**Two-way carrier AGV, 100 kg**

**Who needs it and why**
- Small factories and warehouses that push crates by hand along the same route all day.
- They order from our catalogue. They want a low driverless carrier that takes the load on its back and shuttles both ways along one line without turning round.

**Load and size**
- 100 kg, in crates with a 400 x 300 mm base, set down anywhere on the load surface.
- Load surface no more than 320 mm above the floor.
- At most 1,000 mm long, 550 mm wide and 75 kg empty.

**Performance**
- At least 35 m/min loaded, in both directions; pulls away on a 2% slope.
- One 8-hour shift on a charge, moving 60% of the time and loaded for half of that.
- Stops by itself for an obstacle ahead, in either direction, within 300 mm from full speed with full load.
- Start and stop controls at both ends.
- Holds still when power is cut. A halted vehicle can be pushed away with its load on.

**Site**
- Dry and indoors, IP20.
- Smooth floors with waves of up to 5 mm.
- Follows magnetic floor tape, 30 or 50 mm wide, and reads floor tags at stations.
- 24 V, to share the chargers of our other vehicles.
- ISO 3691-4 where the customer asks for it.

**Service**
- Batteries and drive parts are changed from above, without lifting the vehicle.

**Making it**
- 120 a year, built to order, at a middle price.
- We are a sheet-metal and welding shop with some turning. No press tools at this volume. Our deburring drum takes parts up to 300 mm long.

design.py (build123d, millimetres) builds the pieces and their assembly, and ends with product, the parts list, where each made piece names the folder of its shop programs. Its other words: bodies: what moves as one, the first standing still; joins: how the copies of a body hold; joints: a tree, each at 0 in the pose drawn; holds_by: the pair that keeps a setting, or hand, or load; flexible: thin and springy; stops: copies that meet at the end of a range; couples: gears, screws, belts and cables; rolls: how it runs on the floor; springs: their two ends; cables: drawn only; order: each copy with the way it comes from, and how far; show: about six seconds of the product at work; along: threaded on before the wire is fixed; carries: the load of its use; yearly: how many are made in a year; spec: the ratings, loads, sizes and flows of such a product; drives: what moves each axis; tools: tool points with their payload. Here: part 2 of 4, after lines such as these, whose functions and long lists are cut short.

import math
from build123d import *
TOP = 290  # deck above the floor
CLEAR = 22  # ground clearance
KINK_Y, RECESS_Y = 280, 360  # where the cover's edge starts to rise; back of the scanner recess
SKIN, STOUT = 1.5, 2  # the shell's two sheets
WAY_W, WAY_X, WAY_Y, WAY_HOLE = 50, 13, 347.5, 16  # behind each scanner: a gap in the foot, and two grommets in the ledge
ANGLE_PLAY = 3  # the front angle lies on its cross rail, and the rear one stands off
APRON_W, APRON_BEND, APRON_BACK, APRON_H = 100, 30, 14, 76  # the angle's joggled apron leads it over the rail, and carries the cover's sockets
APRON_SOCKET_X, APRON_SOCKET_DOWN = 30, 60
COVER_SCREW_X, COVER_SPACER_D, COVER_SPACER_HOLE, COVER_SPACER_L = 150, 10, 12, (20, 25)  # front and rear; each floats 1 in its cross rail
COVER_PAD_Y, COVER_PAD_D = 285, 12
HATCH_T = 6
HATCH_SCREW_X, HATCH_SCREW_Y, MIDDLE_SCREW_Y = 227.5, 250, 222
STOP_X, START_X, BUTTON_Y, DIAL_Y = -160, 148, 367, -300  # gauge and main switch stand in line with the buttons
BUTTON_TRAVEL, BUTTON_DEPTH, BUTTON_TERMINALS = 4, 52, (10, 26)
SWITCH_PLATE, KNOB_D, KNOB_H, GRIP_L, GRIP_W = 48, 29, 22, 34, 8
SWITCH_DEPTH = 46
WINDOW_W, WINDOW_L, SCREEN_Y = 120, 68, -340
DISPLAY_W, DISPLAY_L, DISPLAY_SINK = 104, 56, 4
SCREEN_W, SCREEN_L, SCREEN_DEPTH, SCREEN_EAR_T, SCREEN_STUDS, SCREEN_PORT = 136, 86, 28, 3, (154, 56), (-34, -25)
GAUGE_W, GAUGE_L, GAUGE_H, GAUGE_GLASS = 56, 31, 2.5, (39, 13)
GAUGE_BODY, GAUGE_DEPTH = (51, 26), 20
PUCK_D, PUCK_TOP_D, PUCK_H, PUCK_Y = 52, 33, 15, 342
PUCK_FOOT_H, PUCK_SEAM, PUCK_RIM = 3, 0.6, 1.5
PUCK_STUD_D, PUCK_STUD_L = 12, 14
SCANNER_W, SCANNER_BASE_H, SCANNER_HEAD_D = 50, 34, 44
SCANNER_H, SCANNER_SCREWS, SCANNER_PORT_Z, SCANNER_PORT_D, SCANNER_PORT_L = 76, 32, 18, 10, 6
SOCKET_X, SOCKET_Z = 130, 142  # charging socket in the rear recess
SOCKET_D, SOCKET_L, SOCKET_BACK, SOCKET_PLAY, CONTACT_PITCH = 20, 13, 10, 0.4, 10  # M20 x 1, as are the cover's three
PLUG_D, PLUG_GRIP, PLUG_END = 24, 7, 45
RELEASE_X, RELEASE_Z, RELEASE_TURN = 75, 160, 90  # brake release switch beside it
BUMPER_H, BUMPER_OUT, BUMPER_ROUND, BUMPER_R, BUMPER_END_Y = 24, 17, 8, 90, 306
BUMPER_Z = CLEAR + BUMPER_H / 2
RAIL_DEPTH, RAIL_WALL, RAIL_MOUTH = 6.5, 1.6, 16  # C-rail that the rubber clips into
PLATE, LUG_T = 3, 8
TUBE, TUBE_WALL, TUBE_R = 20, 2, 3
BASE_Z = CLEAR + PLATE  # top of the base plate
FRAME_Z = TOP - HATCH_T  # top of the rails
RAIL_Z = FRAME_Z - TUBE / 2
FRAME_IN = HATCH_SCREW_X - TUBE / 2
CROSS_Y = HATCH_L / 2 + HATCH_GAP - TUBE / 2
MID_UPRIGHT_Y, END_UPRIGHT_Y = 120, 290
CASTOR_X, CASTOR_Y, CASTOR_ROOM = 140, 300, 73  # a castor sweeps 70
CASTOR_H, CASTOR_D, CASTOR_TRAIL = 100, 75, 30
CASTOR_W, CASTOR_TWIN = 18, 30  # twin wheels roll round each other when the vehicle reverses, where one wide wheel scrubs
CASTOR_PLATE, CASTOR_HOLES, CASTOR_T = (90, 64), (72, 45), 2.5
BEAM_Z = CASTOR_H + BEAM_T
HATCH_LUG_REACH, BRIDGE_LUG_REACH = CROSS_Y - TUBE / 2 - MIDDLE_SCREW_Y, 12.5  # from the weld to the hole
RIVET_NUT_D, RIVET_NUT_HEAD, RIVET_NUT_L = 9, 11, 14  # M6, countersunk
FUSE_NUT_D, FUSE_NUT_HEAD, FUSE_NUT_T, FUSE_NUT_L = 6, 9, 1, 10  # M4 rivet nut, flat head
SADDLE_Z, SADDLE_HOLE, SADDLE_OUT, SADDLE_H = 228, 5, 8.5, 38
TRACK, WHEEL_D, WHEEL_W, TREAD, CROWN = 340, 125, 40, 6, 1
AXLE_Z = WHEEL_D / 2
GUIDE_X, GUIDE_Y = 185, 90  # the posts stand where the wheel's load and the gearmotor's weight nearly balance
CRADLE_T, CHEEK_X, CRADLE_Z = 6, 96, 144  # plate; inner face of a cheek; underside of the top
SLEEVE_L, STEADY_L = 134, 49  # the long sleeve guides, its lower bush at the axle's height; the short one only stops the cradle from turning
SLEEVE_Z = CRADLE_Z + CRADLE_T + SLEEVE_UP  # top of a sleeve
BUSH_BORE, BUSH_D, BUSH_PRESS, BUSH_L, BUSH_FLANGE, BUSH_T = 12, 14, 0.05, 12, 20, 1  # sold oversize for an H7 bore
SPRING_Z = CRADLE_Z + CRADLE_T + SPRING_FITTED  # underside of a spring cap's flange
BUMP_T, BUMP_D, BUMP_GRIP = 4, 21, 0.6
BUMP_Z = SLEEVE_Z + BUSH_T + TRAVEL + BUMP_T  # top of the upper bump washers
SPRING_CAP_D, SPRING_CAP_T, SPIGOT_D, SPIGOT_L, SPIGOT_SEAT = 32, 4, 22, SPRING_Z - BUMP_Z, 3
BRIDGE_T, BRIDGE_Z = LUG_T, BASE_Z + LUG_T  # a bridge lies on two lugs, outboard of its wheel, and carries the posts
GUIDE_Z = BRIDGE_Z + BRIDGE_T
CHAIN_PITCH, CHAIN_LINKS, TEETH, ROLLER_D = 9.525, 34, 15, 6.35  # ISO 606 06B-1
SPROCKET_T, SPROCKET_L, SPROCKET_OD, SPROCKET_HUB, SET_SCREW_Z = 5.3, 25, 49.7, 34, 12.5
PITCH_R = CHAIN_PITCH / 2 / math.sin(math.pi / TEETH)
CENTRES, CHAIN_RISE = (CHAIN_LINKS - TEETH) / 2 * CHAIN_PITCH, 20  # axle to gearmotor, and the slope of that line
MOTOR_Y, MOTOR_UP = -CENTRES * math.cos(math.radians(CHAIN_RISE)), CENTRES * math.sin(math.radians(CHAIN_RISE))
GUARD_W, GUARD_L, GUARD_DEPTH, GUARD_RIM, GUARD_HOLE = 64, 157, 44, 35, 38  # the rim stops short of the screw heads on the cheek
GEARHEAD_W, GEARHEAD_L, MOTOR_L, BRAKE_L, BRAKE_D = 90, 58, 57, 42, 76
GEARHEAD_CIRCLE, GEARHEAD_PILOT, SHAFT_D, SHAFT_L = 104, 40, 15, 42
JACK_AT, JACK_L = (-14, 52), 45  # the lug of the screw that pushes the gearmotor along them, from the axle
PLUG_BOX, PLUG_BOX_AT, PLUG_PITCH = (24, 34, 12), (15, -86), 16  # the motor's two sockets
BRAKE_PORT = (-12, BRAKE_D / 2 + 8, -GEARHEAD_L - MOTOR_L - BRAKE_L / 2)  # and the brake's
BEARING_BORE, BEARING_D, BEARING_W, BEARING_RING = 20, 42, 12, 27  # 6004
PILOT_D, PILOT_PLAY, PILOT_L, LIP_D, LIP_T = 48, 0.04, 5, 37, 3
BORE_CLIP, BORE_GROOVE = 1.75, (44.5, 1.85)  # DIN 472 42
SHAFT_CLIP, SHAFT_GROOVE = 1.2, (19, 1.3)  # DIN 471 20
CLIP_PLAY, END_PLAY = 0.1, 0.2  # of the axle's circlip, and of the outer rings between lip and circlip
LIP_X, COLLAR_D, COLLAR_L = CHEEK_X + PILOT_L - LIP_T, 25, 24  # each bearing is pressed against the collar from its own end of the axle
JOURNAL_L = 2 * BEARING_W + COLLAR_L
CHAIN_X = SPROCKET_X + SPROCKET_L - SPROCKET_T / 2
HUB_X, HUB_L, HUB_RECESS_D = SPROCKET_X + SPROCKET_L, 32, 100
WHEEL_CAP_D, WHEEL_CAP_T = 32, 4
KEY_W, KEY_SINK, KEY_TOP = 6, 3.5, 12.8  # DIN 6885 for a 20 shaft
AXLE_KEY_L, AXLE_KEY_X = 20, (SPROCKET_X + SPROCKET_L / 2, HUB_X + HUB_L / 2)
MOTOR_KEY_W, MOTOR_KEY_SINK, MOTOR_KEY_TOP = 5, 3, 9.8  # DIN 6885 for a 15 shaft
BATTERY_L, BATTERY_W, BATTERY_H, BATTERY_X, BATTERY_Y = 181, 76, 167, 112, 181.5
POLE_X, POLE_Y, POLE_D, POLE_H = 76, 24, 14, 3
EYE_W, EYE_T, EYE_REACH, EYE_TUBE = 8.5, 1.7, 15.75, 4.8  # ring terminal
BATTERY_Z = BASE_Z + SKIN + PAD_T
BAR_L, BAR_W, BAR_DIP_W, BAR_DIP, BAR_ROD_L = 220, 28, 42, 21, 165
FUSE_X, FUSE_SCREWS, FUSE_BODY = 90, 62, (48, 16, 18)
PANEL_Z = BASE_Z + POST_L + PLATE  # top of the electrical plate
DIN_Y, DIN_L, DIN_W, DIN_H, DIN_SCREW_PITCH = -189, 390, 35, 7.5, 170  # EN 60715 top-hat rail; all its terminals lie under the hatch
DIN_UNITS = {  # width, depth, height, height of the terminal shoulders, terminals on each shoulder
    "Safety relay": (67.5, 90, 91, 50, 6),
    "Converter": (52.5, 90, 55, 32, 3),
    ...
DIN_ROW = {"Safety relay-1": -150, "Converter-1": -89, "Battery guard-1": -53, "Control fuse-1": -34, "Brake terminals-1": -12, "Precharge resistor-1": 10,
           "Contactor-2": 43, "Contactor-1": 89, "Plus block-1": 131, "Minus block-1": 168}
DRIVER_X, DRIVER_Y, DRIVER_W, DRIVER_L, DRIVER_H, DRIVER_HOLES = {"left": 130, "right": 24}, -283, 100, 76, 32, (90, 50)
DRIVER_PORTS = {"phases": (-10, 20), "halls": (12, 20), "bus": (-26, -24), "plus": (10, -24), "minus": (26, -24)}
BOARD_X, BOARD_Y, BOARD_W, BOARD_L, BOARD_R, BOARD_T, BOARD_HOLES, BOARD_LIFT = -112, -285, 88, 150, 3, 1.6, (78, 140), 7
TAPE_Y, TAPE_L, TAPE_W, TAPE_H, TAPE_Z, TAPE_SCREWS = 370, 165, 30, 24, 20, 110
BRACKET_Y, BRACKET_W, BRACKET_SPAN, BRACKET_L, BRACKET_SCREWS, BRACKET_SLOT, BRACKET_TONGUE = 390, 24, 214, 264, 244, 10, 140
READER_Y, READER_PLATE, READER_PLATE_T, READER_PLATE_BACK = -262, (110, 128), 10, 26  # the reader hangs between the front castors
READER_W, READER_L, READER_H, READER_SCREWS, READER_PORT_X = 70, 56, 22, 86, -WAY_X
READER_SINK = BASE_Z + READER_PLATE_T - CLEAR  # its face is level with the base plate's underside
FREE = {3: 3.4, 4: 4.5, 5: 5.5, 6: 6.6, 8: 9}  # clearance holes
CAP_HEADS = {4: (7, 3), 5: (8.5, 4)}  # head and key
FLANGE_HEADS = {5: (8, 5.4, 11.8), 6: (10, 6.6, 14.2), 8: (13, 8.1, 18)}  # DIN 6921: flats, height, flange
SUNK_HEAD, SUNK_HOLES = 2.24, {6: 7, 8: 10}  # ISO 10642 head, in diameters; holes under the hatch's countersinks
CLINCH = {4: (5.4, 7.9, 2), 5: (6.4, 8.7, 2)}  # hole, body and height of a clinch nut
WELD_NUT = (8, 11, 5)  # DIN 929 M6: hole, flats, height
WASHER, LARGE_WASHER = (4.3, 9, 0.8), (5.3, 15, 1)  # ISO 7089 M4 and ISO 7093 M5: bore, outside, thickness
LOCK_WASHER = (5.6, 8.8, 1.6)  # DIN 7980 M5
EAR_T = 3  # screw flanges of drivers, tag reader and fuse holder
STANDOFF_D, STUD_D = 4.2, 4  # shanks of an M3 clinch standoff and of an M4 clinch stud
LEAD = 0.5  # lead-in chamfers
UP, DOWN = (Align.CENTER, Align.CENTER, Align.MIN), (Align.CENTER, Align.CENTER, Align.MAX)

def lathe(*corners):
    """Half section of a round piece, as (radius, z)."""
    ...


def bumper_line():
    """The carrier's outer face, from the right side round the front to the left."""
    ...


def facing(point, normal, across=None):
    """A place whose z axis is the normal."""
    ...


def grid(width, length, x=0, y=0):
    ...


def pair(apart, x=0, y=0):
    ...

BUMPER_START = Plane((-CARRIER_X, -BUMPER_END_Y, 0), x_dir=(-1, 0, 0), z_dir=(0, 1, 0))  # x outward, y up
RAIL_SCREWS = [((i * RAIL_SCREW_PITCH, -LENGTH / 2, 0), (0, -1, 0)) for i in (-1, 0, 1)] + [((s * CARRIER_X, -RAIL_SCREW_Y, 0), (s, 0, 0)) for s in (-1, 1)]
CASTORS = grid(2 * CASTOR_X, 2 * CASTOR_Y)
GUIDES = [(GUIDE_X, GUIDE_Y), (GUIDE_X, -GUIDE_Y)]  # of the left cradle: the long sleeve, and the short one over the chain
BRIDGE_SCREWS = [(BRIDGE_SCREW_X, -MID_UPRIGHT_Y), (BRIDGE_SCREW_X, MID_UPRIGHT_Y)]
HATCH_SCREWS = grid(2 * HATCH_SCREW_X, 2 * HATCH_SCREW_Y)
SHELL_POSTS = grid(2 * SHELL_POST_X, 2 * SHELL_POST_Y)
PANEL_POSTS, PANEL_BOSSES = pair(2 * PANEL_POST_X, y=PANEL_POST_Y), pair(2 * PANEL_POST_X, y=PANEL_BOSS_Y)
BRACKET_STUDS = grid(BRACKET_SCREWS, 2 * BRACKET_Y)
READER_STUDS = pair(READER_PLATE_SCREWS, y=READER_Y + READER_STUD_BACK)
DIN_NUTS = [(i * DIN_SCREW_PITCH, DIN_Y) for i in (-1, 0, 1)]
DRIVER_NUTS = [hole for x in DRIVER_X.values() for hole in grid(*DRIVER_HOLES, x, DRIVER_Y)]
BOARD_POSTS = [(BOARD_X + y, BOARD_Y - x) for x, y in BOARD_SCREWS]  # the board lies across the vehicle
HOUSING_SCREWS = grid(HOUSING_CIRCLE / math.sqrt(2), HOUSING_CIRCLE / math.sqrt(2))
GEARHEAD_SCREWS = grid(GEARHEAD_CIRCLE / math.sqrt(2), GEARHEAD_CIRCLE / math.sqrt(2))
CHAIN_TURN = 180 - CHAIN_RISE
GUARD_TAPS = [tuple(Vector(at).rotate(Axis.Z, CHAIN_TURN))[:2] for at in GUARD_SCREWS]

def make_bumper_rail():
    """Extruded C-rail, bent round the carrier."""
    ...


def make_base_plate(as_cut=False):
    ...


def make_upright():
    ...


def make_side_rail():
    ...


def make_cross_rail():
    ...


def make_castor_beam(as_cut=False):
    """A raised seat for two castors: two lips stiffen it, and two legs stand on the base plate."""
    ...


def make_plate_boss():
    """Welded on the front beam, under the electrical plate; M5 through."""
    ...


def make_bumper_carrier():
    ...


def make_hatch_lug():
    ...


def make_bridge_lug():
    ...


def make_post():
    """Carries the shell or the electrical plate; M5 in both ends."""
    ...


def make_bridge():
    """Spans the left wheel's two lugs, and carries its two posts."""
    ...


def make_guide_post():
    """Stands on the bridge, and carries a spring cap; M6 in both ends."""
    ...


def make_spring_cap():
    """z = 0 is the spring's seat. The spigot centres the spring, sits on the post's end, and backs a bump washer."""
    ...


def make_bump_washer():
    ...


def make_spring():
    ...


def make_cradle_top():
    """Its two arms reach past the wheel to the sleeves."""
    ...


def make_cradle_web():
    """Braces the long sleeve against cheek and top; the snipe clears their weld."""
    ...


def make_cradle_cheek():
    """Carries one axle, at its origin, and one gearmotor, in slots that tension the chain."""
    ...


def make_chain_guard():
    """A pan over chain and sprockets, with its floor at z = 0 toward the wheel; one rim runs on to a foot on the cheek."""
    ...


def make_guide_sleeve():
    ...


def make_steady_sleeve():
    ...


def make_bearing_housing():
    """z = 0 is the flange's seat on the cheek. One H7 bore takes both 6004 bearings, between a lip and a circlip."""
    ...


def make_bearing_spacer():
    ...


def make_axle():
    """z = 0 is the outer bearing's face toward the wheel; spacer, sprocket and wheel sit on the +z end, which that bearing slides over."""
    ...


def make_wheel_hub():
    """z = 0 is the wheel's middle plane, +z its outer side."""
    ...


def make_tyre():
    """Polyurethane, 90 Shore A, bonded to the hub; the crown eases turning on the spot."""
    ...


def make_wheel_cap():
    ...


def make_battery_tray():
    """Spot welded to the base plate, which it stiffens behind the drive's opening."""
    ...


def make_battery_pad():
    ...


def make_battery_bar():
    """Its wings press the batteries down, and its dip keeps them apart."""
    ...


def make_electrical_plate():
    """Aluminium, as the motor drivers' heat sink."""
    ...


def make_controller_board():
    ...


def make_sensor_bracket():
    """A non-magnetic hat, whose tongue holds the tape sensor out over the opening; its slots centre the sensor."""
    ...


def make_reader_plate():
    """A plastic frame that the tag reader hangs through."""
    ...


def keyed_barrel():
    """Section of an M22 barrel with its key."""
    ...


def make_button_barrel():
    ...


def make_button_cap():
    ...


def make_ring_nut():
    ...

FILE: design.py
def make_button_blocks():
    """Collar and two contact blocks"""
    with BuildPart() as blocks:
        with BuildSketch(Plane.XY.offset(-14)):
            RectangleRounded(30, 40, 2)
        extrude(amount=-10)
        with Locations((0, 0, -24)):
            Box(20, 38, BUTTON_DEPTH - 24, align=DOWN)
        with Locations((0, 0, -14)):
            Cylinder(22 / 2 + 0.05, 4, align=DOWN, mode=Mode.SUBTRACT)
        with Locations(*[(x, y, -BUTTON_DEPTH) for x, y in grid(*BUTTON_TERMINALS)]):  # terminal screws
            Cylinder(3.3, 3, align=UP, mode=Mode.SUBTRACT)
    return blocks.part


def make_switch_plate():
    with BuildPart() as plate:
        with BuildSketch():
            RectangleRounded(SWITCH_PLATE, SWITCH_PLATE, 1.5)
        extrude(amount=2)
        extrude(keyed_barrel(), amount=-SKIN + 0.2)
        Cylinder(22 / 2, 18, align=DOWN)
        Box(14, 14, 22, align=DOWN)  # keys the contact stages
        with Locations((0, 0, 2)):
            Cylinder(3.1, 14, align=DOWN, mode=Mode.SUBTRACT)
    return plate.part


def make_switch_knob():
    with BuildPart() as knob:
        with Locations((0, 0, 2.2)):
            Cylinder(KNOB_D / 2, 4, align=UP)
        fillet(knob.edges().sort_by(Axis.Z)[-1], 1.5)
        with BuildSketch(Plane.XY.offset(2.2)) as grip:  # its point shows the position
            Polygon((-GRIP_W / 2, -KNOB_D / 2), (GRIP_W / 2, -KNOB_D / 2), (GRIP_W / 2, GRIP_L - KNOB_D / 2 - 12), (0.8, GRIP_L - KNOB_D / 2), (-0.8, GRIP_L - KNOB_D / 2),
                    (-GRIP_W / 2, GRIP_L - KNOB_D / 2 - 12), align=None)
            fillet(grip.vertices().group_by(Axis.Y)[0], 2)
        extrude(amount=KNOB_H - 2.2)
        with Locations((0, 0, 2.2)):
            Cylinder(3, 14, align=DOWN)
    return knob.part


def make_switch_body():
    """Contact stages"""
    with BuildPart() as body:
        with BuildSketch(Plane.XY.offset(-14)):
            RectangleRounded(43, 43, 4)
        extrude(amount=14 - SWITCH_DEPTH)
        with Locations((0, 0, -14)):
            Cylinder(22 / 2 + 0.05, 4, align=DOWN, mode=Mode.SUBTRACT)
            Box(14.1, 14.1, 8, align=DOWN, mode=Mode.SUBTRACT)
        with Locations(*[(x, y, -SWITCH_DEPTH) for x, y in grid(22, 22)]):
            Cylinder(3.5, 3, align=UP, mode=Mode.SUBTRACT)
    return body.part


def make_screen_case():
    """Hangs under the deck, with its bezel in the window."""
    with BuildPart() as case:
        with BuildSketch():
            RectangleRounded(SCREEN_STUDS[0] + 14, SCREEN_L, 4)
            with GridLocations(*SCREEN_STUDS, 2, 2):
                Circle(3, mode=Mode.SUBTRACT)
        extrude(amount=-SCREEN_EAR_T)
        with BuildSketch():
            RectangleRounded(SCREEN_W, SCREEN_L, 4)
        extrude(amount=-SCREEN_DEPTH)
        with BuildSketch():
            Rectangle(DISPLAY_W + 2 * DISPLAY_SINK, DISPLAY_L + 2 * DISPLAY_SINK)
        with BuildSketch(Plane.XY.offset(-DISPLAY_SINK)):
            Rectangle(DISPLAY_W, DISPLAY_L)
        loft(mode=Mode.SUBTRACT)
        Box(DISPLAY_W, DISPLAY_L, DISPLAY_SINK + 1, align=DOWN, mode=Mode.SUBTRACT)
        with Locations((*SCREEN_PORT, -SCREEN_DEPTH)):  # socket
            Box(18, 10, 5, align=DOWN)
    return case.part


def make_screen_glass():
    with BuildPart() as glass:
        with Locations((0, 0, -DISPLAY_SINK)):
            Box(DISPLAY_W, DISPLAY_L, 1, align=DOWN)
    return glass.part


def make_gauge_case():
    with BuildPart() as case:
        Box(GAUGE_W, GAUGE_L, GAUGE_H, align=UP)
        chamfer(case.edges().group_by(Axis.Z)[-1], 1)
        Box(*GAUGE_BODY, GAUGE_DEPTH, align=DOWN)
        with BuildSketch(Plane.XZ):  # two barbs catch under the deck
            half = GAUGE_BODY[0] / 2
            Polygon((-half - 0.7, -SKIN), (-half, -8), (half, -8), (half + 0.7, -SKIN), align=None)
        extrude(amount=5, both=True)
        with Locations(*[(x, 0, -SKIN + 0.5) for x, _ in pair(GAUGE_BODY[0] - 4)]):  # slots free the barbs' arms
            Box(2, GAUGE_BODY[1], GAUGE_DEPTH, align=DOWN, mode=Mode.SUBTRACT)
        with Locations((0, 0, GAUGE_H)):
            Box(*GAUGE_GLASS, 0.5, align=DOWN, mode=Mode.SUBTRACT)
        with Locations((0, 0, GAUGE_H - 0.5)):  # the glass lies behind the window's rim
            Box(GAUGE_GLASS[0] + 2, GAUGE_GLASS[1] + 2, 1, align=DOWN, mode=Mode.SUBTRACT)
    return case.part


def make_gauge_glass():
    with BuildPart() as glass:
        with Locations((0, 0, GAUGE_H - 0.5)):
            Box(GAUGE_GLASS[0] + 2, GAUGE_GLASS[1] + 2, 1, align=DOWN)
    return glass.part


def make_antenna():
    """A dome with a rim round its flat top, and a seam where it meets its foot."""
    r, top, seam = PUCK_D / 2, PUCK_TOP_D / 2, PUCK_FOOT_H - PUCK_SEAM
    with BuildPart() as puck:
        with BuildSketch(Plane.XZ):
            with BuildLine():
                Polyline((top, PUCK_H), (0, PUCK_H), (0, 0), (r, 0), (r, seam), (r - PUCK_SEAM, seam), (r - PUCK_SEAM, PUCK_FOOT_H), (r, PUCK_FOOT_H))
                TangentArc((r, PUCK_FOOT_H), (top, PUCK_H), tangent=(0, 1))
            make_face()
        revolve(axis=Axis.Z)
        with Locations((0, 0, PUCK_H)):
            Cylinder(top - PUCK_RIM, PUCK_SEAM, align=DOWN, mode=Mode.SUBTRACT)
        Cylinder(PUCK_STUD_D / 2, PUCK_STUD_L, align=DOWN)
    return puck.part


def make_scanner_base():
    """Its back, at y = 0, lies on the recess's wall."""
    with BuildPart() as base:
        with BuildSketch() as outline:
            Rectangle(SCANNER_W, SCANNER_W, align=(Align.CENTER, Align.MAX))
            fillet(outline.vertices().group_by(Axis.Y)[0], 5)
        extrude(amount=SCANNER_BASE_H - 2)
        with Locations(facing((0, 0, SCANNER_PORT_Z), (0, 1, 0))):
            Cylinder(SCANNER_PORT_D / 2, SCANNER_PORT_L, align=UP)  # socket
            with Locations(*pair(SCANNER_SCREWS)):
                Cylinder(4 / 2, 9, align=DOWN, mode=Mode.SUBTRACT)
    return base.part


def make_scanner_head():
    with BuildPart() as head:
        with BuildSketch(Plane.XY.offset(SCANNER_BASE_H - 2)) as outline:
            Rectangle(SCANNER_W, SCANNER_W, align=(Align.CENTER, Align.MAX))
            fillet(outline.vertices().group_by(Axis.Y)[0], 5)
        extrude(amount=2)
        with Locations((0, -SCANNER_W / 2, SCANNER_BASE_H)):
            Cylinder(SCANNER_HEAD_D / 2, SCANNER_H - SCANNER_BASE_H, align=UP)
        fillet(head.edges().sort_by(Axis.Z)[-1], 3)
    return head.part


def make_safety_edge():
    """Hollow switching rubber, whose two barbed legs clip behind the rail's lips."""
    neck, lip = RAIL_MOUTH / 2 - 0.1, RAIL_DEPTH - RAIL_WALL
    with BuildPart() as edge:
        with BuildSketch(BUMPER_START) as section:
            with Locations((RAIL_DEPTH, 0)):
                Rectangle(BUMPER_OUT - RAIL_DEPTH, BUMPER_H, align=(Align.MIN, Align.CENTER))
            fillet(section.vertices().group_by(Axis.X)[-1], BUMPER_ROUND)
            Polygon((RAIL_DEPTH, 5), (RAIL_DEPTH, neck), (lip, neck), (lip, neck + 0.7), (2.4, neck - 0.6), (2.4, 5), align=None)
            mirror(about=Plane.XZ)
            with Locations(((RAIL_DEPTH + BUMPER_OUT) / 2, 0)):
                SlotOverall(BUMPER_H - 7, 6, rotation=90, mode=Mode.SUBTRACT)
        sweep(path=bumper_line())
    return edge.part


def round_socket(contact_d, contacts, key_turn):
    """Goes in from behind its wall; a key in the shell lets only its own plug in"""
    with BuildPart() as socket:
        Cylinder(SOCKET_D / 2, SOCKET_L, align=UP)
        Cylinder(SOCKET_D / 2 + 2, 2.5, align=DOWN)
        Cylinder(SOCKET_D / 2 - 1, SOCKET_BACK, align=DOWN)
        with Locations((0, 0, 3)):
            Cylinder(8.5, 10, align=UP, mode=Mode.SUBTRACT)
            Cylinder(7.5, 9, align=UP)  # the contacts lie deep in their insulator
            with PolarLocations(8, 1, key_turn):
                Box(2, 2, 9, align=UP)
            with Locations(*contacts):
                Cylinder(contact_d / 2, 10, align=UP, mode=Mode.SUBTRACT)
    return socket.part


def make_charge_socket():
    return round_socket(2.6, pair(CONTACT_PITCH) + [(0, -CONTACT_PITCH / 2), (0, CONTACT_PITCH / 2)], 90)  # plus and minus, pilot, brakes


def make_power_socket():
    return round_socket(3.5, pair(CONTACT_PITCH), 45)


def make_deck_socket():
    return round_socket(1.2, [place.position for ring in (PolarLocations(5.5, 10), PolarLocations(2.5, 5)) for place in ring], 90)


def make_round_plug():
    """Its coupling ring screws on a socket, and its tail grips the leads"""
    bore, ring, mouth = SOCKET_D / 2, PLUG_D / 2, SOCKET_L - PLUG_GRIP
    with BuildPart() as plug:
        revolve(lathe((0, SOCKET_L), (bore, SOCKET_L), (bore, mouth + LEAD), (bore + LEAD, mouth), (ring, mouth), (ring, SOCKET_L + 6), (bore, SOCKET_L + 6),
                      (bore, PLUG_END - 10), (bore - 2, PLUG_END - 7), (bore - 2, PLUG_END), (0, PLUG_END)), Axis.Z)
    return plug.part


def make_cover_pad():
    """Sticks on with its face at z = 0"""
    with BuildPart() as pad:
        Cone(COVER_PAD_D / 2 - 0.95, COVER_PAD_D / 2, HATCH_T - SKIN, align=DOWN)
    return pad.part


# ================================================================ bought: running gear
CASTOR_CROWN, CASTOR_AXLE, CASTOR_LEG, CASTOR_HUB = -11.5, CASTOR_D / 2 - CASTOR_H, 10, 14


def make_castor_plate():
    with BuildPart() as plate:
        with BuildSketch():
            RectangleRounded(*CASTOR_PLATE, 6)
            with GridLocations(*CASTOR_HOLES, 2, 2):
                Circle(FREE[6] / 2, mode=Mode.SUBTRACT)
        extrude(amount=-CASTOR_T)
        under = CASTOR_CROWN - CASTOR_T - 0.2
        revolve(lathe((0, -CASTOR_T), (18, -CASTOR_T), (23, -6.8), (5, -6.8), (5, under), (7.4, under), (4.8, under - 2.4), (0, under - 2.4)), Axis.Z)  # upper race and king pin
    return plate.part


def make_castor_fork():
    """One leg between the two wheels, which trail at -x."""
    with BuildPart() as fork:
        with BuildSketch(Plane.XZ):
            with Locations((-CASTOR_TRAIL, CASTOR_AXLE)):
                Circle(10)
            with Locations((0, CASTOR_CROWN - 4.5)):
                Rectangle(44, 9)
            make_hull()
        extrude(amount=CASTOR_LEG / 2, both=True)
        with Locations((0, 0, CASTOR_CROWN)):
            Cylinder(8, 6, align=DOWN, mode=Mode.SUBTRACT)  # room for the king pin
            Cylinder(25, CASTOR_T, align=DOWN)
            Cone(25, 23, 4.5, align=UP)  # lower race
            Cylinder(5.1, 10, mode=Mode.SUBTRACT)
        with Locations(facing((-CASTOR_TRAIL, 0, CASTOR_AXLE), (0, 1, 0))):  # riveted axle
            Cylinder(6, CASTOR_TWIN + CASTOR_W)
            with Locations((0, 0, -CASTOR_TWIN / 2), (0, 0, CASTOR_TWIN / 2)):
                Cylinder(6, CASTOR_HUB + 0.4, mode=Mode.SUBTRACT)
            Cylinder(8 / 2, CASTOR_TWIN + CASTOR_W)
    return fork.part


def make_castor_wheel():
    with BuildPart() as wheel:
        with Locations(facing((-CASTOR_TRAIL, 0, CASTOR_AXLE), (0, 1, 0))):
            Cylinder(CASTOR_D / 2, CASTOR_W)
            fillet(wheel.edges().filter_by(GeomType.CIRCLE), 6)
            with Locations((0, 0, -CASTOR_W / 2), (0, 0, CASTOR_W / 2)):
                Cylinder(25, 10, mode=Mode.SUBTRACT)
            Cylinder(9, CASTOR_HUB)
            Hole(4.1)
    return wheel.part


def make_gearhead():
    """z = 0 is its mounting face, and the shaft points to +z."""
    with BuildPart() as gearhead:
        with BuildSketch():
            RectangleRounded(GEARHEAD_W, GEARHEAD_W, 7)
        extrude(amount=-GEARHEAD_L)
        Cylinder(GEARHEAD_PILOT / 2, 5, align=UP)
        chamfer(gearhead.edges().sort_by(Axis.Z)[-1], LEAD)
        Cylinder(SHAFT_D / 2 + 0.05, 40, mode=Mode.SUBTRACT)
        with Locations(*GEARHEAD_SCREWS):
            Cylinder(8 / 2, 16, align=DOWN, mode=Mode.SUBTRACT)
    return gearhead.part


def make_motor():
    with BuildPart() as motor:
        with BuildSketch(Plane.XY.offset(-GEARHEAD_L)):
            RectangleRounded(GEARHEAD_W, GEARHEAD_W, 7)
        extrude(amount=-10)
        with BuildSketch(Plane.XY.offset(-GEARHEAD_L)) as stator:
            Rectangle(GEARHEAD_W - 2, GEARHEAD_W - 2)
            chamfer(stator.vertices(), 14)
        extrude(amount=-MOTOR_L)
        with Locations(facing((PLUG_BOX_AT[0], GEARHEAD_W / 2 - 1, PLUG_BOX_AT[1]), (0, 1, 0))):  # sockets for the phases and the Hall sensors
            Box(*PLUG_BOX, align=UP)
    return motor.part


def make_brake():
    with BuildPart() as brake:
        with Locations((0, 0, -GEARHEAD_L - MOTOR_L)):
            Cylinder(BRAKE_D / 2, BRAKE_L, align=DOWN)
        chamfer(brake.edges().sort_by(Axis.Z)[0], 3)
        with Locations((PLUG_BOX_AT[0], 0, BRAKE_PORT[2])):  # release lever
            Box(10, BRAKE_D / 2 + 10, 4, align=(Align.CENTER, Align.MIN, Align.CENTER))
        with Locations(BRAKE_PORT):  # the coil's socket
            Box(12, 16, 12, align=(Align.CENTER, Align.MAX, Align.CENTER))
    return brake.part


def make_motor_shaft():
    with BuildPart() as shaft:
        with Locations((0, 0, -19.8)):
            Cylinder(SHAFT_D / 2, SHAFT_L + 19.8, align=UP)
        chamfer(shaft.edges().sort_by(Axis.Z)[-1], LEAD)
        with BuildSketch(Plane.YZ.offset(SHAFT_D / 2 - MOTOR_KEY_SINK)):
            with Locations((0, AXLE_KEY_X[0] - CHEEK_X)):
                SlotOverall(AXLE_KEY_L, MOTOR_KEY_W, rotation=90)
        extrude(amount=MOTOR_KEY_W, mode=Mode.SUBTRACT)
    return shaft.part


def make_sprocket(bore, key, key_top):
    """The teeth stand about z = 0, and the hub toward +z; keyway, one set screw and a tooth gap point along +x, the other screw along +y."""
    seat, tip, half = 0.505 * ROLLER_D, SPROCKET_OD / 2, SPROCKET_T / 2
    end = SPROCKET_L - half
    with BuildPart() as sprocket:
        revolve(lathe((bore / 2, end - LEAD), (bore / 2 + LEAD, end), (SPROCKET_HUB / 2, end), (SPROCKET_HUB / 2, half), (tip - 4.5, half),
                      (tip, half - 1.2), (tip, 1.2 - half), (tip - 4.5, -half), (bore / 2, -half)), Axis.Z)
        with BuildSketch():
            with PolarLocations(PITCH_R, TEETH):
                Circle(seat)
                Polygon((-0.45 * seat, -0.89 * seat), (seat, -1.62 * seat), (seat, 1.62 * seat), (-0.45 * seat, 0.89 * seat), align=None)
        extrude(amount=half, both=True, mode=Mode.SUBTRACT)
        with Locations((key_top / 2, 0, -half)):
            Box(key_top, key, SPROCKET_L, align=UP, mode=Mode.SUBTRACT)
        with Locations(facing((0, 0, SET_SCREW_Z), (1, 0, 0)), facing((0, 0, SET_SCREW_Z), (0, 1, 0))):
            Cylinder(key / 2, SPROCKET_HUB, align=UP, mode=Mode.SUBTRACT)
    return sprocket.part


def make_chain():
    """Round the axle's sprocket at the origin and the gearmotor's on +x."""
    run, pins = CENTRES / CHAIN_PITCH, []
    for s in range(CHAIN_LINKS // 2):
        pins.append(Vector(s * CHAIN_PITCH, PITCH_R) if s < run else Vector(CENTRES, 0) + Vector(0, PITCH_R).rotate(Axis.Z, (run - s) * 360 / TEETH))
    pins += [Vector(CENTRES, 0) - pin for pin in pins]
    links = [Location((a + b) / 2, math.degrees(math.atan2(b.Y - a.Y, b.X - a.X))) for a, b in zip(pins, pins[1:] + pins[:1])]
    with BuildPart() as chain:
        for plates, inside, t in ((links[::2], 2.86, 1.4), (links[1::2], 4.3, 1.05)):
            with BuildSketch(Plane.XY.offset(inside), Plane.XY.offset(-inside - t)):
                with Locations(*plates):
                    SlotCenterToCenter(CHAIN_PITCH, 8.2)
            extrude(amount=t)
        with Locations(*pins):
            Cylinder(ROLLER_D / 2, 5.72)
            Cylinder(1.64, 13.5)
    return chain.part


def make_bearing_ring(inner):
    with BuildPart() as ring:
        Cylinder((BEARING_RING if inner else BEARING_D) / 2, BEARING_W, align=UP)
        Hole((BEARING_BORE if inner else BEARING_RING + 0.2) / 2)
        if not inner:
            with Locations((0, 0, 0), (0, 0, BEARING_W)):  # the seals lie back from the ring's faces
                Cylinder(LIP_D / 2 - 0.5, 0.6, mode=Mode.SUBTRACT)
    return ring.part


def make_circlip(groove, width, t):
    """Sits on the groove's floor; a negative width makes it a bore's ring."""
    with BuildPart() as clip:
        with BuildSketch():
            Circle(groove / 2 + max(width, 0))
            Circle(groove / 2 + min(width, 0), mode=Mode.SUBTRACT)
            Rectangle(groove / 6, groove, align=(Align.CENTER, Align.MAX), mode=Mode.SUBTRACT)
            with PolarLocations((groove + width) / 2, 2, 250, 80):  # for the pliers
                Circle(abs(width) / 4, mode=Mode.SUBTRACT)
        extrude(amount=-t)
    return clip.part


def make_key(width):
    with BuildPart() as key:
        with BuildSketch():
            SlotOverall(AXLE_KEY_L, width)
        extrude(amount=width)
        chamfer(key.edges().group_by(Axis.Z)[0] + key.edges().group_by(Axis.Z)[-1], 0.3)
    return key.part


def make_bush():
    with BuildPart() as bush:
        Cylinder((BUSH_D + BUSH_PRESS) / 2, BUSH_L - BUSH_T, align=DOWN)
        chamfer(bush.edges().sort_by(Axis.Z)[0], LEAD)
        Cylinder(BUSH_FLANGE / 2, BUSH_T, align=UP)
        Hole(BUSH_BORE / 2)
    return bush.part


# ================================================================ bought: electrics
def make_battery():
    with BuildPart() as battery:
        with BuildSketch():
            RectangleRounded(BATTERY_L, BATTERY_W, 4)
        extrude(amount=BATTERY_H)
        fillet(battery.edges().group_by(Axis.Z)[-1], 3)
        with Locations(*[(x, y, BATTERY_H) for x, y in pair(2 * POLE_X, y=POLE_Y)]):
            Cylinder(POLE_D / 2, POLE_H, align=UP)
            with Locations((0, 0, POLE_H)):
                Cylinder(5 / 2, 10, align=DOWN, mode=Mode.SUBTRACT)
    return battery.part


def make_terminal_lug():
    with BuildPart() as eye:
        with BuildSketch():
            Circle(EYE_W / 2)
            Polygon((0, -EYE_W / 2), (EYE_W / 2, -EYE_W / 2), (10, -1.5), (10, 1.5), (EYE_W / 2, EYE_W / 2), (0, EYE_W / 2), align=None)
            Circle(5.3 / 2, mode=Mode.SUBTRACT)
        extrude(amount=EYE_T)
        with Locations(facing((EYE_REACH, 0, EYE_TUBE / 2 + 0.05), (1, 0, 0))):
            Cylinder(EYE_TUBE / 2, 7, align=DOWN)
    return eye.part


def make_terminal_boot():
    """Grips a pole, and covers its screw and lug."""
    with BuildPart() as boot:
        Cylinder(POLE_D / 2 + 1.5, 14, align=UP)
        fillet(boot.edges().sort_by(Axis.Z)[-1], 2)
        with Locations((11, 0, 0)):
            Box(22, EYE_W + 3.5, 10.5, align=UP)
            Box(22, EYE_W + 0.5, 9, align=UP, mode=Mode.SUBTRACT)
        Cylinder(POLE_D / 2 - 0.3, 12.5, align=UP, mode=Mode.SUBTRACT)
    return boot.part


def make_grommet():
    with BuildPart() as grommet:
        with Locations((0, 0, 1), (0, 0, -STOUT - 1)):
            Cylinder(WAY_HOLE / 2 + 2.5, 2)
        fillet(grommet.edges().filter_by(GeomType.CIRCLE), 0.8)
        Cylinder(WAY_HOLE / 2, STOUT, align=DOWN)
        Hole(WAY_HOLE / 2 - 2)
    return grommet.part


def make_main_fuse():
    """z = 0 is its back; the wires go in at -y."""
    with BuildPart() as holder:
        with BuildSketch():
            SlotOverall(FUSE_SCREWS + 12, 12)
            with Locations(*pair(FUSE_SCREWS)):
                Circle(FREE[4] / 2, mode=Mode.SUBTRACT)
        extrude(amount=EAR_T)
        Box(*FUSE_BODY, align=UP)
        fillet(holder.edges().group_by(Axis.Z)[-1], 2)
    return holder.part


def make_din_rail():
    with BuildPart() as rail:
        with BuildSketch(Plane.YZ):
            with Locations((0, DIN_H / 2)):
                Rectangle(27, DIN_H)
            with Locations((0, DIN_H - 0.5)):
                Rectangle(DIN_W, 1)
            with Locations((0, DIN_H / 2 + 1)):
                Rectangle(25, DIN_H, mode=Mode.SUBTRACT)
        extrude(amount=DIN_L / 2, both=True)
        with Locations(*[(x, 0) for x, _ in DIN_NUTS]):
            Hole(FREE[4] / 2)
    return rail.part


def din_terminal(name, place, side):
    """A terminal on a rail unit's shoulder, in the unit's coordinates; side 1 is toward the drive."""
    width, depth, _, shoulder, count = DIN_UNITS[name]
    return Vector((place - (count - 1) / 2) * width / count, side * (depth / 2 - 8), shoulder)


def make_din_unit(name):
    """z = 0 lies on the rail, and two hooks catch under its lips."""
    width, depth, height, shoulder, count = DIN_UNITS[name]
    core = make_block_core()
    with BuildPart() as unit:
        with BuildSketch(Plane.YZ):
            Rectangle(depth, shoulder, align=(Align.CENTER, Align.MIN))
            Rectangle(depth - 36, height, align=(Align.CENTER, Align.MIN))
            Polygon((DIN_W / 2 + 0.1, 0), (DIN_W / 2 + 0.1, -1.05), (DIN_W / 2 - 0.6, -1.05), (DIN_W / 2 + 0.5, -4), (DIN_W / 2 + 2, -4), (DIN_W / 2 + 2, 0), align=None)
            mirror(about=Plane.YZ)
        extrude(amount=width / 2, both=True)
        with Locations(*[din_terminal(name, k, side) for k in range(count) for side in (-1, 1)]):
            Cylinder(3.5, 3, align=DOWN, mode=Mode.SUBTRACT)
        if name.endswith("block"):
            add(core, mode=Mode.SUBTRACT)
    return unit.part


def make_block_core():
    """The brass bar that joins all terminals of a distribution block."""
    width, depth, _, shoulder, _ = DIN_UNITS["Plus block"]
    with BuildPart() as bar:
        with Locations((0, 0, shoulder - 3)):
            Box(width - 4, depth - 6, 3, align=DOWN)
    return bar.part


def make_driver():
    with BuildPart() as driver:
        with BuildSketch():
            RectangleRounded(DRIVER_W, DRIVER_L, 3)
            with GridLocations(*DRIVER_HOLES, 2, 2):
                Circle(FREE[4] / 2, mode=Mode.SUBTRACT)
        extrude(amount=EAR_T)
        Box(DRIVER_W - 22, DRIVER_L, DRIVER_H - 5, align=UP)
        with Locations(*[(x, y, DRIVER_H) for x, y in DRIVER_PORTS.values()]):  # keyed sockets
            Box(12, 14, 5, align=DOWN)
    return driver.part


def make_tape_sensor():
    """z = 0 is its top, under the bracket."""
    with BuildPart() as sensor:
        Box(TAPE_L, TAPE_W, TAPE_H, align=DOWN)
        fillet(sensor.edges().filter_by(Axis.Z), 2)
        Cylinder(5, 6, align=UP)  # socket
        with Locations(*pair(TAPE_SCREWS)):
            Cylinder(4 / 2, 9, align=DOWN, mode=Mode.SUBTRACT)
    return sensor.part


def make_tag_reader():
    """z = 0 is the underside of its ears."""
    with BuildPart() as reader:
        with BuildSketch():
            RectangleRounded(READER_SCREWS + 12, 20, 4)
            with Locations(*pair(READER_SCREWS)):
                Circle(FREE[4] / 2, mode=Mode.SUBTRACT)
        extrude(amount=EAR_T)
        with BuildSketch(Plane.XY.offset(-READER_SINK)):
            RectangleRounded(READER_W, READER_L, 6)
        extrude(amount=READER_H)
        with Locations((READER_PORT_X, 0, READER_H - READER_SINK)):  # socket
            Cylinder(5, 6, align=UP)
    return reader.part


def make_cable_saddle():
    """A loop for the cables, with a barbed peg along -z."""
    with BuildPart() as saddle:
        with BuildSketch(Plane.YZ):
            with Locations((0, SADDLE_OUT / 2)):
                RectangleRounded(SADDLE_H, SADDLE_OUT, 2)
                RectangleRounded(SADDLE_H - 2, SADDLE_OUT - 2, 1, mode=Mode.SUBTRACT)
        extrude(amount=4, both=True)
        peg = SADDLE_HOLE / 2 - 0.05
        revolve(lathe((0, 0), (peg, 0), (peg, -TUBE_WALL), (peg + 0.45, -TUBE_WALL), (1.6, -7), (0, -7)), Axis.Z)
        with Locations((0, 0, -0.2)):
            Box(1.6, 8, 8, align=DOWN, mode=Mode.SUBTRACT)
    return saddle.part


# ================================================================ bought: screws and nuts
def hexagon(flats):
    with BuildSketch() as section:
        RegularPolygon(flats / 2, 6, major_radius=False)
    return section.sketch


def screw(d, length, head, key, sink):
    """A shank under a head given as (radius, z) corners, with a hexagon socket."""
    tip = min(0.12 * d, 0.6)
    with BuildPart() as part:
        revolve(lathe((0, -length), (d / 2 - tip, -length), (d / 2, tip - length), *head, (0, head[-1][1])), Axis.Z)
        extrude(Pos(0, 0, head[-1][1]) * hexagon(key), amount=-sink, mode=Mode.SUBTRACT)
    return part.part


def make_cap_screw(d, length):
    head, key = CAP_HEADS[d]
    return screw(d, length, [(d / 2, 0), (head / 2, 0), (head / 2, 0.9 * d), (head / 2 - 0.1 * d, d)], key, 0.55 * d)


def make_flange_bolt(d, length):
    flats, height, flange = FLANGE_HEADS[d]
    with BuildPart() as bolt:
        revolve(lathe((0, -length), (d / 2 - 0.6, -length), (d / 2, 0.6 - length), (d / 2, 0), (flange / 2, 0), (flange / 2, 1.1), (flats / 2 - 0.2, 2), (0, 2)), Axis.Z)
        extrude(hexagon(flats), amount=height)
    return bolt.part


def make_button_screw(d, length):
    return screw(d, length, [(d / 2, 0), (0.95 * d, 0), (0.95 * d, 0.08 * d), (0.75 * d, 0.36 * d), (0.42 * d, 0.55 * d)], 0.6 * d, 0.33 * d)


def make_sunk_screw(d, length):
    return screw(d, length, [(d / 2, -0.62 * d), (SUNK_HEAD * d / 2, 0)], 0.64 * d, 0.44 * d)


def make_set_screw(d, length):
    return screw(d, length, [(d / 2, 0)], d / 2, 0.4 * length)

def make_jack_screw():
    with BuildPart() as bolt:
        Cylinder(6 / 2, JACK_L, align=DOWN)
        chamfer(bolt.edges().sort_by(Axis.Z)[0], 0.6)
        extrude(hexagon(10), amount=4)
    return bolt.part


def make_bar_rod():
    with BuildPart() as rod:
        Cylinder(6 / 2, BAR_ROD_L, align=DOWN)
        chamfer(rod.edges().sort_by(Axis.Z)[0], 0.6)
    return rod.part


def make_nut(d, flats, height, collar=0, flange=0):
    with BuildPart() as nut:
        extrude(hexagon(flats), amount=height)
        if collar:  # nylon insert
            Cylinder(flats / 2 - 0.5, height + collar, align=UP)
        if flange:
            Cylinder(flange / 2, 1, align=UP)
        Hole(d / 2)
    return nut.part


def make_ring(bore, outside, height):
    """A washer or a spacer."""
    with BuildPart() as ring:
        Cylinder(outside / 2, height, align=UP)
        Hole(bore / 2)
    return ring.part


def make_weld_nut():
    hole, flats, height = WELD_NUT
    with BuildPart() as nut:
        extrude(hexagon(flats), amount=height)
        Cylinder(hole / 2 - 0.05, 0.8, align=DOWN)
        Hole(6 / 2)
    return nut.part


def make_clinch_nut(d):
    hole, body, height = CLINCH[d]
    with BuildPart() as nut:
        Cylinder(body / 2, height, align=UP)
        Cylinder(hole / 2, 0.9, align=DOWN)
        Hole(d / 2)
    return nut.part


def make_rivet_nut():
    r, head = RIVET_NUT_D / 2, RIVET_NUT_HEAD / 2
    with BuildPart() as nut:
        revolve(lathe((3.6, 0), (head, 0), (r, r - head), (r, 0.4 - RIVET_NUT_L), (r - 0.4, -RIVET_NUT_L), (3, -RIVET_NUT_L), (3, -7), (3.6, -7)), Axis.Z)
    return nut.part


def make_fuse_nut():
    r, head = FUSE_NUT_D / 2, FUSE_NUT_HEAD / 2
    with BuildPart() as nut:
        revolve(lathe((2.35, FUSE_NUT_T), (head, FUSE_NUT_T), (head, 0), (r, 0), (r, 0.4 - FUSE_NUT_L), (r - 0.4, -FUSE_NUT_L), (2, -FUSE_NUT_L), (2, -5.5), (2.35, -5.5)), Axis.Z)
    return nut.part


def make_clinch_stud(length):
    with BuildPart() as stud:
        Cylinder(STUD_D / 2, length, align=UP)
        chamfer(stud.edges().sort_by(Axis.Z)[-1], 0.48)
    return stud.part


def make_weld_stud():
    with BuildPart() as stud:
        revolve(lathe((0, 0), (2.75, 0), (2.75, 1), (1.77, 1), (1.77, 2), (2, 2), (2, 11.6), (1.6, 12), (0, 12)), Axis.Z)
    return stud.part


def make_board_standoff():
    with BuildPart() as standoff:
        Cylinder(STANDOFF_D / 2, PLATE + BOARD_LIFT, align=UP)
        Hole(3 / 2)
    return standoff.part


# ================================================================ places
TURNS = [Rot(0, 0, 0), Rot(0, 0, 180)]  # front, then rear; left, then right
FLIP, TRAILING = Rot(180, 0, 0), Rot(0, 0, -90)
AXLE_TURN = CHAIN_TURN + 90  # each key lies under a tooth gap that holds a roller
MOTOR_TURN = CHAIN_TURN + 90 + 180 / TEETH


def both(*places):
    """The places as given, and then turned half round the vehicle's middle."""
    return [turn * place for turn in TURNS for place in places]


def level(z, points, turn=Rot(0, 0, 0)):
    return [Pos(x, y, z) * turn for x, y in points]


def on_axle(x, turn=0, at=(0, 0)):
    """A place on the left cheek's side, with z outward; at is along y and up, from the axle."""
    return facing((x, at[0], AXLE_Z + at[1]), (1, 0, 0)) * Rot(0, 0, turn)


def on_motor(x, turn=0, at=(0, 0)):
    return on_axle(x, turn, (MOTOR_Y + at[0], MOTOR_UP + at[1]))


def radial(r):
    """On a shaft's key side, with z outward and x along the shaft."""
    return facing((r, 0, 0), (1, 0, 0), (0, 0, 1))


def set_screws(place, d, bore, key_sink, length):
    """A sprocket's two screws: one on the key, which is as wide as the screw, and one on the shaft."""
    ring = place * Pos(0, 0, SET_SCREW_Z)
    return ring * radial(bore / 2 - key_sink + d + length), ring * Rot(0, 0, 90) * radial(bore / 2 + length)


MID_UPRIGHTS = [(HATCH_SCREW_X, -MID_UPRIGHT_Y), (HATCH_SCREW_X, MID_UPRIGHT_Y)]
END_UPRIGHTS = [(HATCH_SCREW_X, -END_UPRIGHT_Y), (HATCH_SCREW_X, END_UPRIGHT_Y)]
CASTOR_SCREWS = [hole for x, y in CASTORS for hole in grid(*CASTOR_HOLES, x, y)]
CASTOR_WHEELS = [wheel for x, y in CASTORS for wheel in pair(CASTOR_TWIN, x, y)]
BEARINGS_X = (LIP_X - BEARING_W, LIP_X - JOURNAL_L)
JACK_PLACE = facing((CHEEK_X - BRIDGE_LUG_REACH, JACK_AT[0], AXLE_Z + JACK_AT[1]), (0, -1, 0))  # on the lug's face toward the gearhead
JACK_REACH = JACK_AT[0] - MOTOR_Y - GEARHEAD_W / 2
READER_Z = BASE_Z + READER_PLATE_T
SCREEN_STUD_PLACES = grid(*SCREEN_STUDS, y=SCREEN_Y)
BATTERY_TOP = BATTERY_Z + BATTERY_H
POLES = [(x + dx, BATTERY_Y + POLE_Y) for x in (-BATTERY_X, BATTERY_X) for dx in (-POLE_X, POLE_X)]  # minus, link, link, plus
POLE_PLACES = [Pos(x, y, BATTERY_TOP) * Rot(0, 0, 0 if x < 0 else 180) for x, y in POLES]
FUSE_PLACE = facing((FUSE_X, CROSS_Y - TUBE / 2 - FUSE_NUT_T, RAIL_Z), (0, -1, 0))
RAIL_PLACES = both(*[Pos(0, 0, BUMPER_Z) * facing(*screw) for screw in RAIL_SCREWS])
ANGLE_PLACES = [turn * Pos(0, -CROSS_Y - TUBE / 2 - off, TOP - SKIN) for turn, off in zip(TURNS, (0, ANGLE_PLAY))]
COVER_PLACES = [angle * facing((x, 0, RAIL_Z - TOP + SKIN), (0, 1, 0)) for angle in ANGLE_PLACES for x, _ in pair(2 * COVER_SCREW_X)]  # front pair, then rear
*DECK_PLACES, POWER_PLACE = [ANGLE_PLACES[end] * facing((side * APRON_SOCKET_X, -APRON_BACK - SKIN, -APRON_SOCKET_DOWN), (0, 1, 0)) for end, side in ((0, -1), (1, 1), (0, 1))]
AXLE_SPROCKET, MOTOR_SPROCKET = on_axle(CHAIN_X, AXLE_TURN) * FLIP, on_motor(CHAIN_X, MOTOR_TURN) * FLIP
AXLE_SET_SCREWS = both(*set_screws(AXLE_SPROCKET, KEY_W, BEARING_BORE, KEY_SINK, 6))
MOTOR_SET_SCREWS = both(*set_screws(MOTOR_SPROCKET, MOTOR_KEY_W, SHAFT_D, MOTOR_KEY_SINK, 8))
SOCKET_PLACE = facing((SOCKET_X, RECESS_Y - SKIN, SOCKET_Z), (0, 1, 0))
RELEASE_PLACE = facing((RELEASE_X, RECESS_Y, RELEASE_Z), (0, 1, 0), (-1, 0, 0))
SWITCH_PLACE, GAUGE_PLACE, SCREEN_PLACE = Pos(START_X, DIAL_Y, TOP), Pos(STOP_X, DIAL_Y, TOP), Pos(0, SCREEN_Y, TOP - SKIN)
DIN_PLACES = {copy: Pos(x, DIN_Y, PANEL_Z + DIN_H) for copy, x in DIN_ROW.items()}
BOARD_Z = PANEL_Z + BOARD_LIFT
BOARD_PLACE = Pos(BOARD_X, BOARD_Y, BOARD_Z) * Rot(0, 0, -90)

if __name__ == "__main__":
    def copies(piece, places):
        return [place * piece for place in places]

    barrel, cap, ring_nut, blocks = make_button_barrel(), make_button_cap(), make_ring_nut(), make_button_blocks()
    m4x8, m5x12, m6x16, m8x16 = make_cap_screw(4, 8), make_flange_bolt(5, 12), make_flange_bolt(6, 16), make_flange_bolt(8, 16)
    bridge_lug, socket_nut, round_plug = make_bridge_lug(), make_nut(SOCKET_D, 23, 3), make_round_plug()
    weld_stud, flange_nut, lock_washer = make_weld_stud(), make_nut(4, 7, 4.6, flange=10), make_ring(*LOCK_WASHER)
    assembly = Compound(children=[
        Pos(0, 0, CLEAR) * make_base_plate(),  # Base plate-1
        *copies(make_upright(), both(*level(BASE_Z, MID_UPRIGHTS)) + both(*level(BASE_Z, END_UPRIGHTS))),  # Upright
        *copies(make_side_rail(), both(Pos(HATCH_SCREW_X, 0, RAIL_Z))),  # Side rail
        *copies(make_cross_rail(), both(Pos(0, CROSS_Y, RAIL_Z))[::-1]),  # Cross rail
        *copies(make_castor_beam(), both(Pos(0, -CASTOR_Y, BEAM_Z))),  # Castor beam
        *copies(make_bumper_carrier(), both(Pos(0, 0, BUMPER_Z))),  # Bumper carrier
        *copies(make_hatch_lug(), both(Pos(0, TUBE / 2 - CROSS_Y, FRAME_Z))),  # Hatch lug
        *copies(bridge_lug, both(*level(BRIDGE_Z, [(FRAME_IN, y) for _, y in MID_UPRIGHTS], Rot(0, 0, 90)))),  # Bridge lug
        *copies(make_rivet_nut(), level(FRAME_Z, HATCH_SCREWS)),  # Rivet nut
        *copies(make_weld_nut(), level(BEAM_Z, CASTOR_SCREWS) + [Pos(0, BATTERY_Y, BASE_Z)]),  # Weld nut M6
        *copies(make_cover_pad(), level(FRAME_Z, grid(2 * HATCH_SCREW_X, 2 * COVER_PAD_Y), FLIP)),  # Cover pad
        *copies(make_plate_boss(), level(BEAM_Z, PANEL_BOSSES)),  # Plate boss
        *copies(make_clinch_nut(4), [place * Pos(0, 0, -PLATE) * FLIP for place in RAIL_PLACES] + level(PANEL_Z - PLATE, DIN_NUTS + DRIVER_NUTS, FLIP)),  # Clinch nut M4
        *copies(make_clinch_stud(12), level(CLEAR, BRACKET_STUDS)),  # Bracket stud
        *copies(make_clinch_stud(20), level(CLEAR, READER_STUDS)),  # Reader stud
        *copies(make_cable_saddle(), both(*[facing((x + TUBE / 2, y, SADDLE_Z), (1, 0, 0)) for x, y in MID_UPRIGHTS])),  # Cable saddle
        *copies(make_post(), level(BASE_Z, SHELL_POSTS + PANEL_POSTS)),  # Post
        *copies(make_button_screw(5, 12), level(CLEAR, SHELL_POSTS + PANEL_POSTS, FLIP)),  # Post screw

        *copies(make_bumper_rail(), both(Pos(0, 0, BUMPER_Z))),  # Bumper rail
        *copies(make_button_screw(4, 8), [place * Pos(0, 0, RAIL_WALL) for place in RAIL_PLACES]),  # Rail screw
        *copies(make_safety_edge(), both(Pos(0, 0, BUMPER_Z))),  # Safety edge
        *copies(make_castor_plate(), level(CASTOR_H, CASTORS)),  # Castor plate
        *copies(make_castor_fork(), level(CASTOR_H, CASTORS, TRAILING)),  # Castor fork
        *copies(make_castor_wheel(), level(CASTOR_H, CASTOR_WHEELS, TRAILING)),  # Castor wheel
        *copies(m6x16, level(CASTOR_H - CASTOR_T, CASTOR_SCREWS, FLIP)),  # Castor screw

        *copies(make_bridge(), both(Pos(0, 0, BRIDGE_Z))),  # Bridge
        *copies(m6x16, both(*level(GUIDE_Z, BRIDGE_SCREWS))),  # Bridge screw
        *copies(make_guide_post(), both(*level(GUIDE_Z, GUIDES))),  # Guide post
        *copies(m6x16, both(*level(BRIDGE_Z, GUIDES, FLIP))),  # Foot screw
        *copies(make_bump_washer(), both(*level(BUMP_Z, GUIDES), Pos(*GUIDES[0], GUIDE_Z + BUMP_T))),  # Bump washer
        *copies(make_spring(), both(*level(CRADLE_Z + CRADLE_T, GUIDES))),  # Spring
        *copies(make_spring_cap(), both(*level(SPRING_Z, GUIDES))),  # Spring cap
        *copies(make_flange_bolt(6, 30), both(*level(SPRING_Z + SPRING_CAP_T, GUIDES))),  # Guide screw
        *copies(make_cradle_top(), both(Pos(0, 0, CRADLE_Z))),  # Cradle top
        *copies(make_cradle_cheek(), both(on_axle(CHEEK_X))),  # Cradle cheek
        *copies(make_cradle_web(), both(facing((CHEEK_X + CRADLE_T, GUIDE_Y + PLATE / 2, CRADLE_Z), (0, -1, 0)))),  # Cradle web
        *copies(make_guide_sleeve(), both(Pos(*GUIDES[0], SLEEVE_Z))),  # Guide sleeve
        *copies(make_steady_sleeve(), both(Pos(*GUIDES[1], SLEEVE_Z))),  # Steady sleeve
        *copies(make_bush(), both(*level(SLEEVE_Z, GUIDES), Pos(*GUIDES[0], SLEEVE_Z - SLEEVE_L) * FLIP)),  # Guide bush
        *copies(bridge_lug, both(JACK_PLACE * Pos(BRIDGE_LUG_REACH, 0, 0) * Rot(0, 0, 90))),  # Jack lug
        *copies(make_jack_screw(), both(JACK_PLACE * Pos(0, 0, JACK_REACH - JACK_L) * FLIP)),  # Jack screw
        *copies(make_nut(6, 10, 5.2), both(JACK_PLACE)),  # Jack locknut
        *copies(make_bearing_housing(), both(on_axle(CHEEK_X))),  # Bearing housing
        *copies(m6x16, both(*[on_axle(CHEEK_X + CRADLE_T, at=at) for at in HOUSING_SCREWS])),  # Housing screw
        *copies(make_bearing_ring(inner=False), both(*map(on_axle, BEARINGS_X))),  # Bearing outer ring
        *copies(make_bearing_ring(inner=True), both(*map(on_axle, BEARINGS_X))),  # Bearing inner ring
        *copies(make_bearing_spacer(), both(on_axle(LIP_X))),  # Bearing spacer
        *copies(make_circlip(BORE_GROOVE[0], -4.1, BORE_CLIP), both(on_axle(BEARINGS_X[1] - END_PLAY))),  # Bore circlip
        *copies(make_circlip(SHAFT_GROOVE[0], 2.6, SHAFT_CLIP), both(on_axle(BEARINGS_X[1] - CLIP_PLAY))),  # Axle circlip
        *copies(make_axle(), both(on_axle(LIP_X, AXLE_TURN))),  # Axle
        *copies(make_key(KEY_W), both(*[on_axle(x, AXLE_TURN) * radial(BEARING_BORE / 2 - KEY_SINK) for x in AXLE_KEY_X])),  # Axle key
        *copies(make_sprocket(BEARING_BORE, KEY_W, KEY_TOP), both(AXLE_SPROCKET)),  # Axle sprocket
        *copies(make_set_screw(6, 6), AXLE_SET_SCREWS),  # Axle set screw
        *copies(make_wheel_hub(), both(on_axle(TRACK / 2, AXLE_TURN))),  # Wheel hub
        *copies(make_tyre(), both(on_axle(TRACK / 2, AXLE_TURN))),  # Tyre
        *copies(make_wheel_cap(), both(on_axle(HUB_X + HUB_L))),  # Wheel cap
        *copies(m8x16, both(on_axle(HUB_X + HUB_L + WHEEL_CAP_T))),  # Wheel screw
        *copies(make_gearhead(), both(on_motor(CHEEK_X))),  # Gearhead
        *copies(make_motor(), both(on_motor(CHEEK_X))),  # Motor
        *copies(make_brake(), both(on_motor(CHEEK_X))),  # Brake
        *copies(make_motor_shaft(), both(on_motor(CHEEK_X, MOTOR_TURN))),  # Motor shaft
        *copies(m8x16, both(*[on_motor(CHEEK_X + CRADLE_T, at=at) for at in GEARHEAD_SCREWS])),  # Motor screw
        *copies(make_key(MOTOR_KEY_W), both(on_motor(AXLE_KEY_X[0], MOTOR_TURN) * radial(SHAFT_D / 2 - MOTOR_KEY_SINK))),  # Motor key
        *copies(make_sprocket(SHAFT_D, MOTOR_KEY_W, MOTOR_KEY_TOP), both(MOTOR_SPROCKET)),  # Motor sprocket
        *copies(make_set_screw(5, 8), MOTOR_SET_SCREWS),  # Motor set screw
        *copies(make_chain(), both(on_axle(CHAIN_X, CHAIN_TURN))),  # Chain
        *copies(make_chain_guard(), both(on_axle(CHEEK_X + CRADLE_T + GUARD_DEPTH, CHAIN_TURN))),  # Chain guard
        *copies(make_button_screw(5, 8), both(*[on_axle(CHEEK_X + CRADLE_T + STOUT, at=at) for at in GUARD_TAPS])),  # Guard screw

        *copies(make_sensor_bracket(), both(Pos(0, -BRACKET_Y, BASE_Z))),  # Sensor bracket
        *copies(make_tape_sensor(), both(Pos(0, -TAPE_Y, TAPE_Z + TAPE_H))),  # Tape sensor
        *copies(m4x8, both(*level(TAPE_Z + TAPE_H + STOUT, pair(TAPE_SCREWS, y=-TAPE_Y)))),  # Sensor screw
        *copies(flange_nut, level(BASE_Z + STOUT, BRACKET_STUDS)),  # Bracket nut
        Pos(0, READER_Y, BASE_Z) * make_reader_plate(),  # Reader plate-1
        *copies(make_ring(*WASHER), level(READER_Z, READER_STUDS)),  # Reader washer
        *copies(make_nut(4, 7, 3.2, collar=1.8), level(READER_Z + WASHER[2], READER_STUDS)),  # Reader nut
        Pos(0, READER_Y, READER_Z) * make_tag_reader(),  # Tag reader-1
        *copies(make_cap_screw(4, 12), level(READER_Z + EAR_T, pair(READER_SCREWS, y=READER_Y))),  # Reader screw
        Pos(0, 0, PANEL_Z) * make_electrical_plate(),  # Electrical plate-1
        *copies(m5x12, level(PANEL_Z, PANEL_POSTS + PANEL_BOSSES)),  # Plate screw
        Pos(0, DIN_Y, PANEL_Z) * make_din_rail(),  # DIN rail-1
        *copies(make_button_screw(4, 8), level(PANEL_Z + 1, DIN_NUTS)),  # DIN rail screw
        DIN_PLACES["Safety relay-1"] * make_din_unit("Safety relay"),  # Safety relay-1
        DIN_PLACES["Converter-1"] * make_din_unit("Converter"),  # Converter-1
        DIN_PLACES["Battery guard-1"] * make_din_unit("Battery guard"),  # Battery guard-1
        DIN_PLACES["Control fuse-1"] * make_din_unit("Control fuse"),  # Control fuse-1
        DIN_PLACES["Brake terminals-1"] * make_din_unit("Brake terminals"),  # Brake terminals-1
        DIN_PLACES["Precharge resistor-1"] * make_din_unit("Precharge resistor"),  # Precharge resistor-1
        DIN_PLACES["Minus block-1"] * make_din_unit("Minus block"),  # Minus block-1
        DIN_PLACES["Plus block-1"] * make_din_unit("Plus block"),  # Plus block-1
        *copies(make_block_core(), [DIN_PLACES["Plus block-1"], DIN_PLACES["Minus block-1"]]),  # Block core
        *copies(make_din_unit("Contactor"), [DIN_PLACES["Contactor-1"], DIN_PLACES["Contactor-2"]]),  # Contactor
        *copies(make_driver(), level(PANEL_Z, [(x, DRIVER_Y) for x in DRIVER_X.values()])),  # Motor driver
        *copies(make_cap_screw(4, 10), level(PANEL_Z + EAR_T, DRIVER_NUTS)),  # Driver screw
        *copies(make_board_standoff(), level(PANEL_Z - PLATE, BOARD_POSTS)),  # Board standoff
        BOARD_PLACE * make_controller_board(),  # Controller board-1
        *copies(make_button_screw(3, 8), level(BOARD_Z + BOARD_T, BOARD_POSTS)),  # Board screw

        Pos(0, BATTERY_Y, BASE_Z) * make_battery_tray(),  # Battery tray-1
        *copies(make_battery_pad(), level(BASE_Z + SKIN, pair(2 * BATTERY_X, y=BATTERY_Y))),  # Battery pad
        *copies(make_battery(), level(BATTERY_Z, pair(2 * BATTERY_X, y=BATTERY_Y))),  # Battery
        Pos(0, BATTERY_Y, BATTERY_TOP) * make_battery_bar(),  # Battery bar-1
        Pos(0, BATTERY_Y, CLEAR + 1 + BAR_ROD_L) * make_bar_rod(),  # Bar rod-1
        Pos(0, BATTERY_Y, BASE_Z + WELD_NUT[2]) * make_nut(6, 10, 5.2),  # Rod locknut-1
        Pos(0, BATTERY_Y, BATTERY_TOP - BAR_DIP + PLATE) * make_nut(6, 10, 5.2, collar=1.8),  # Bar nut-1
        *copies(make_terminal_lug(), [Pos(0, 0, POLE_H) * place for place in POLE_PLACES]),  # Terminal lug
        *copies(lock_washer, level(BATTERY_TOP + POLE_H + EYE_T, POLES)),  # Terminal washer
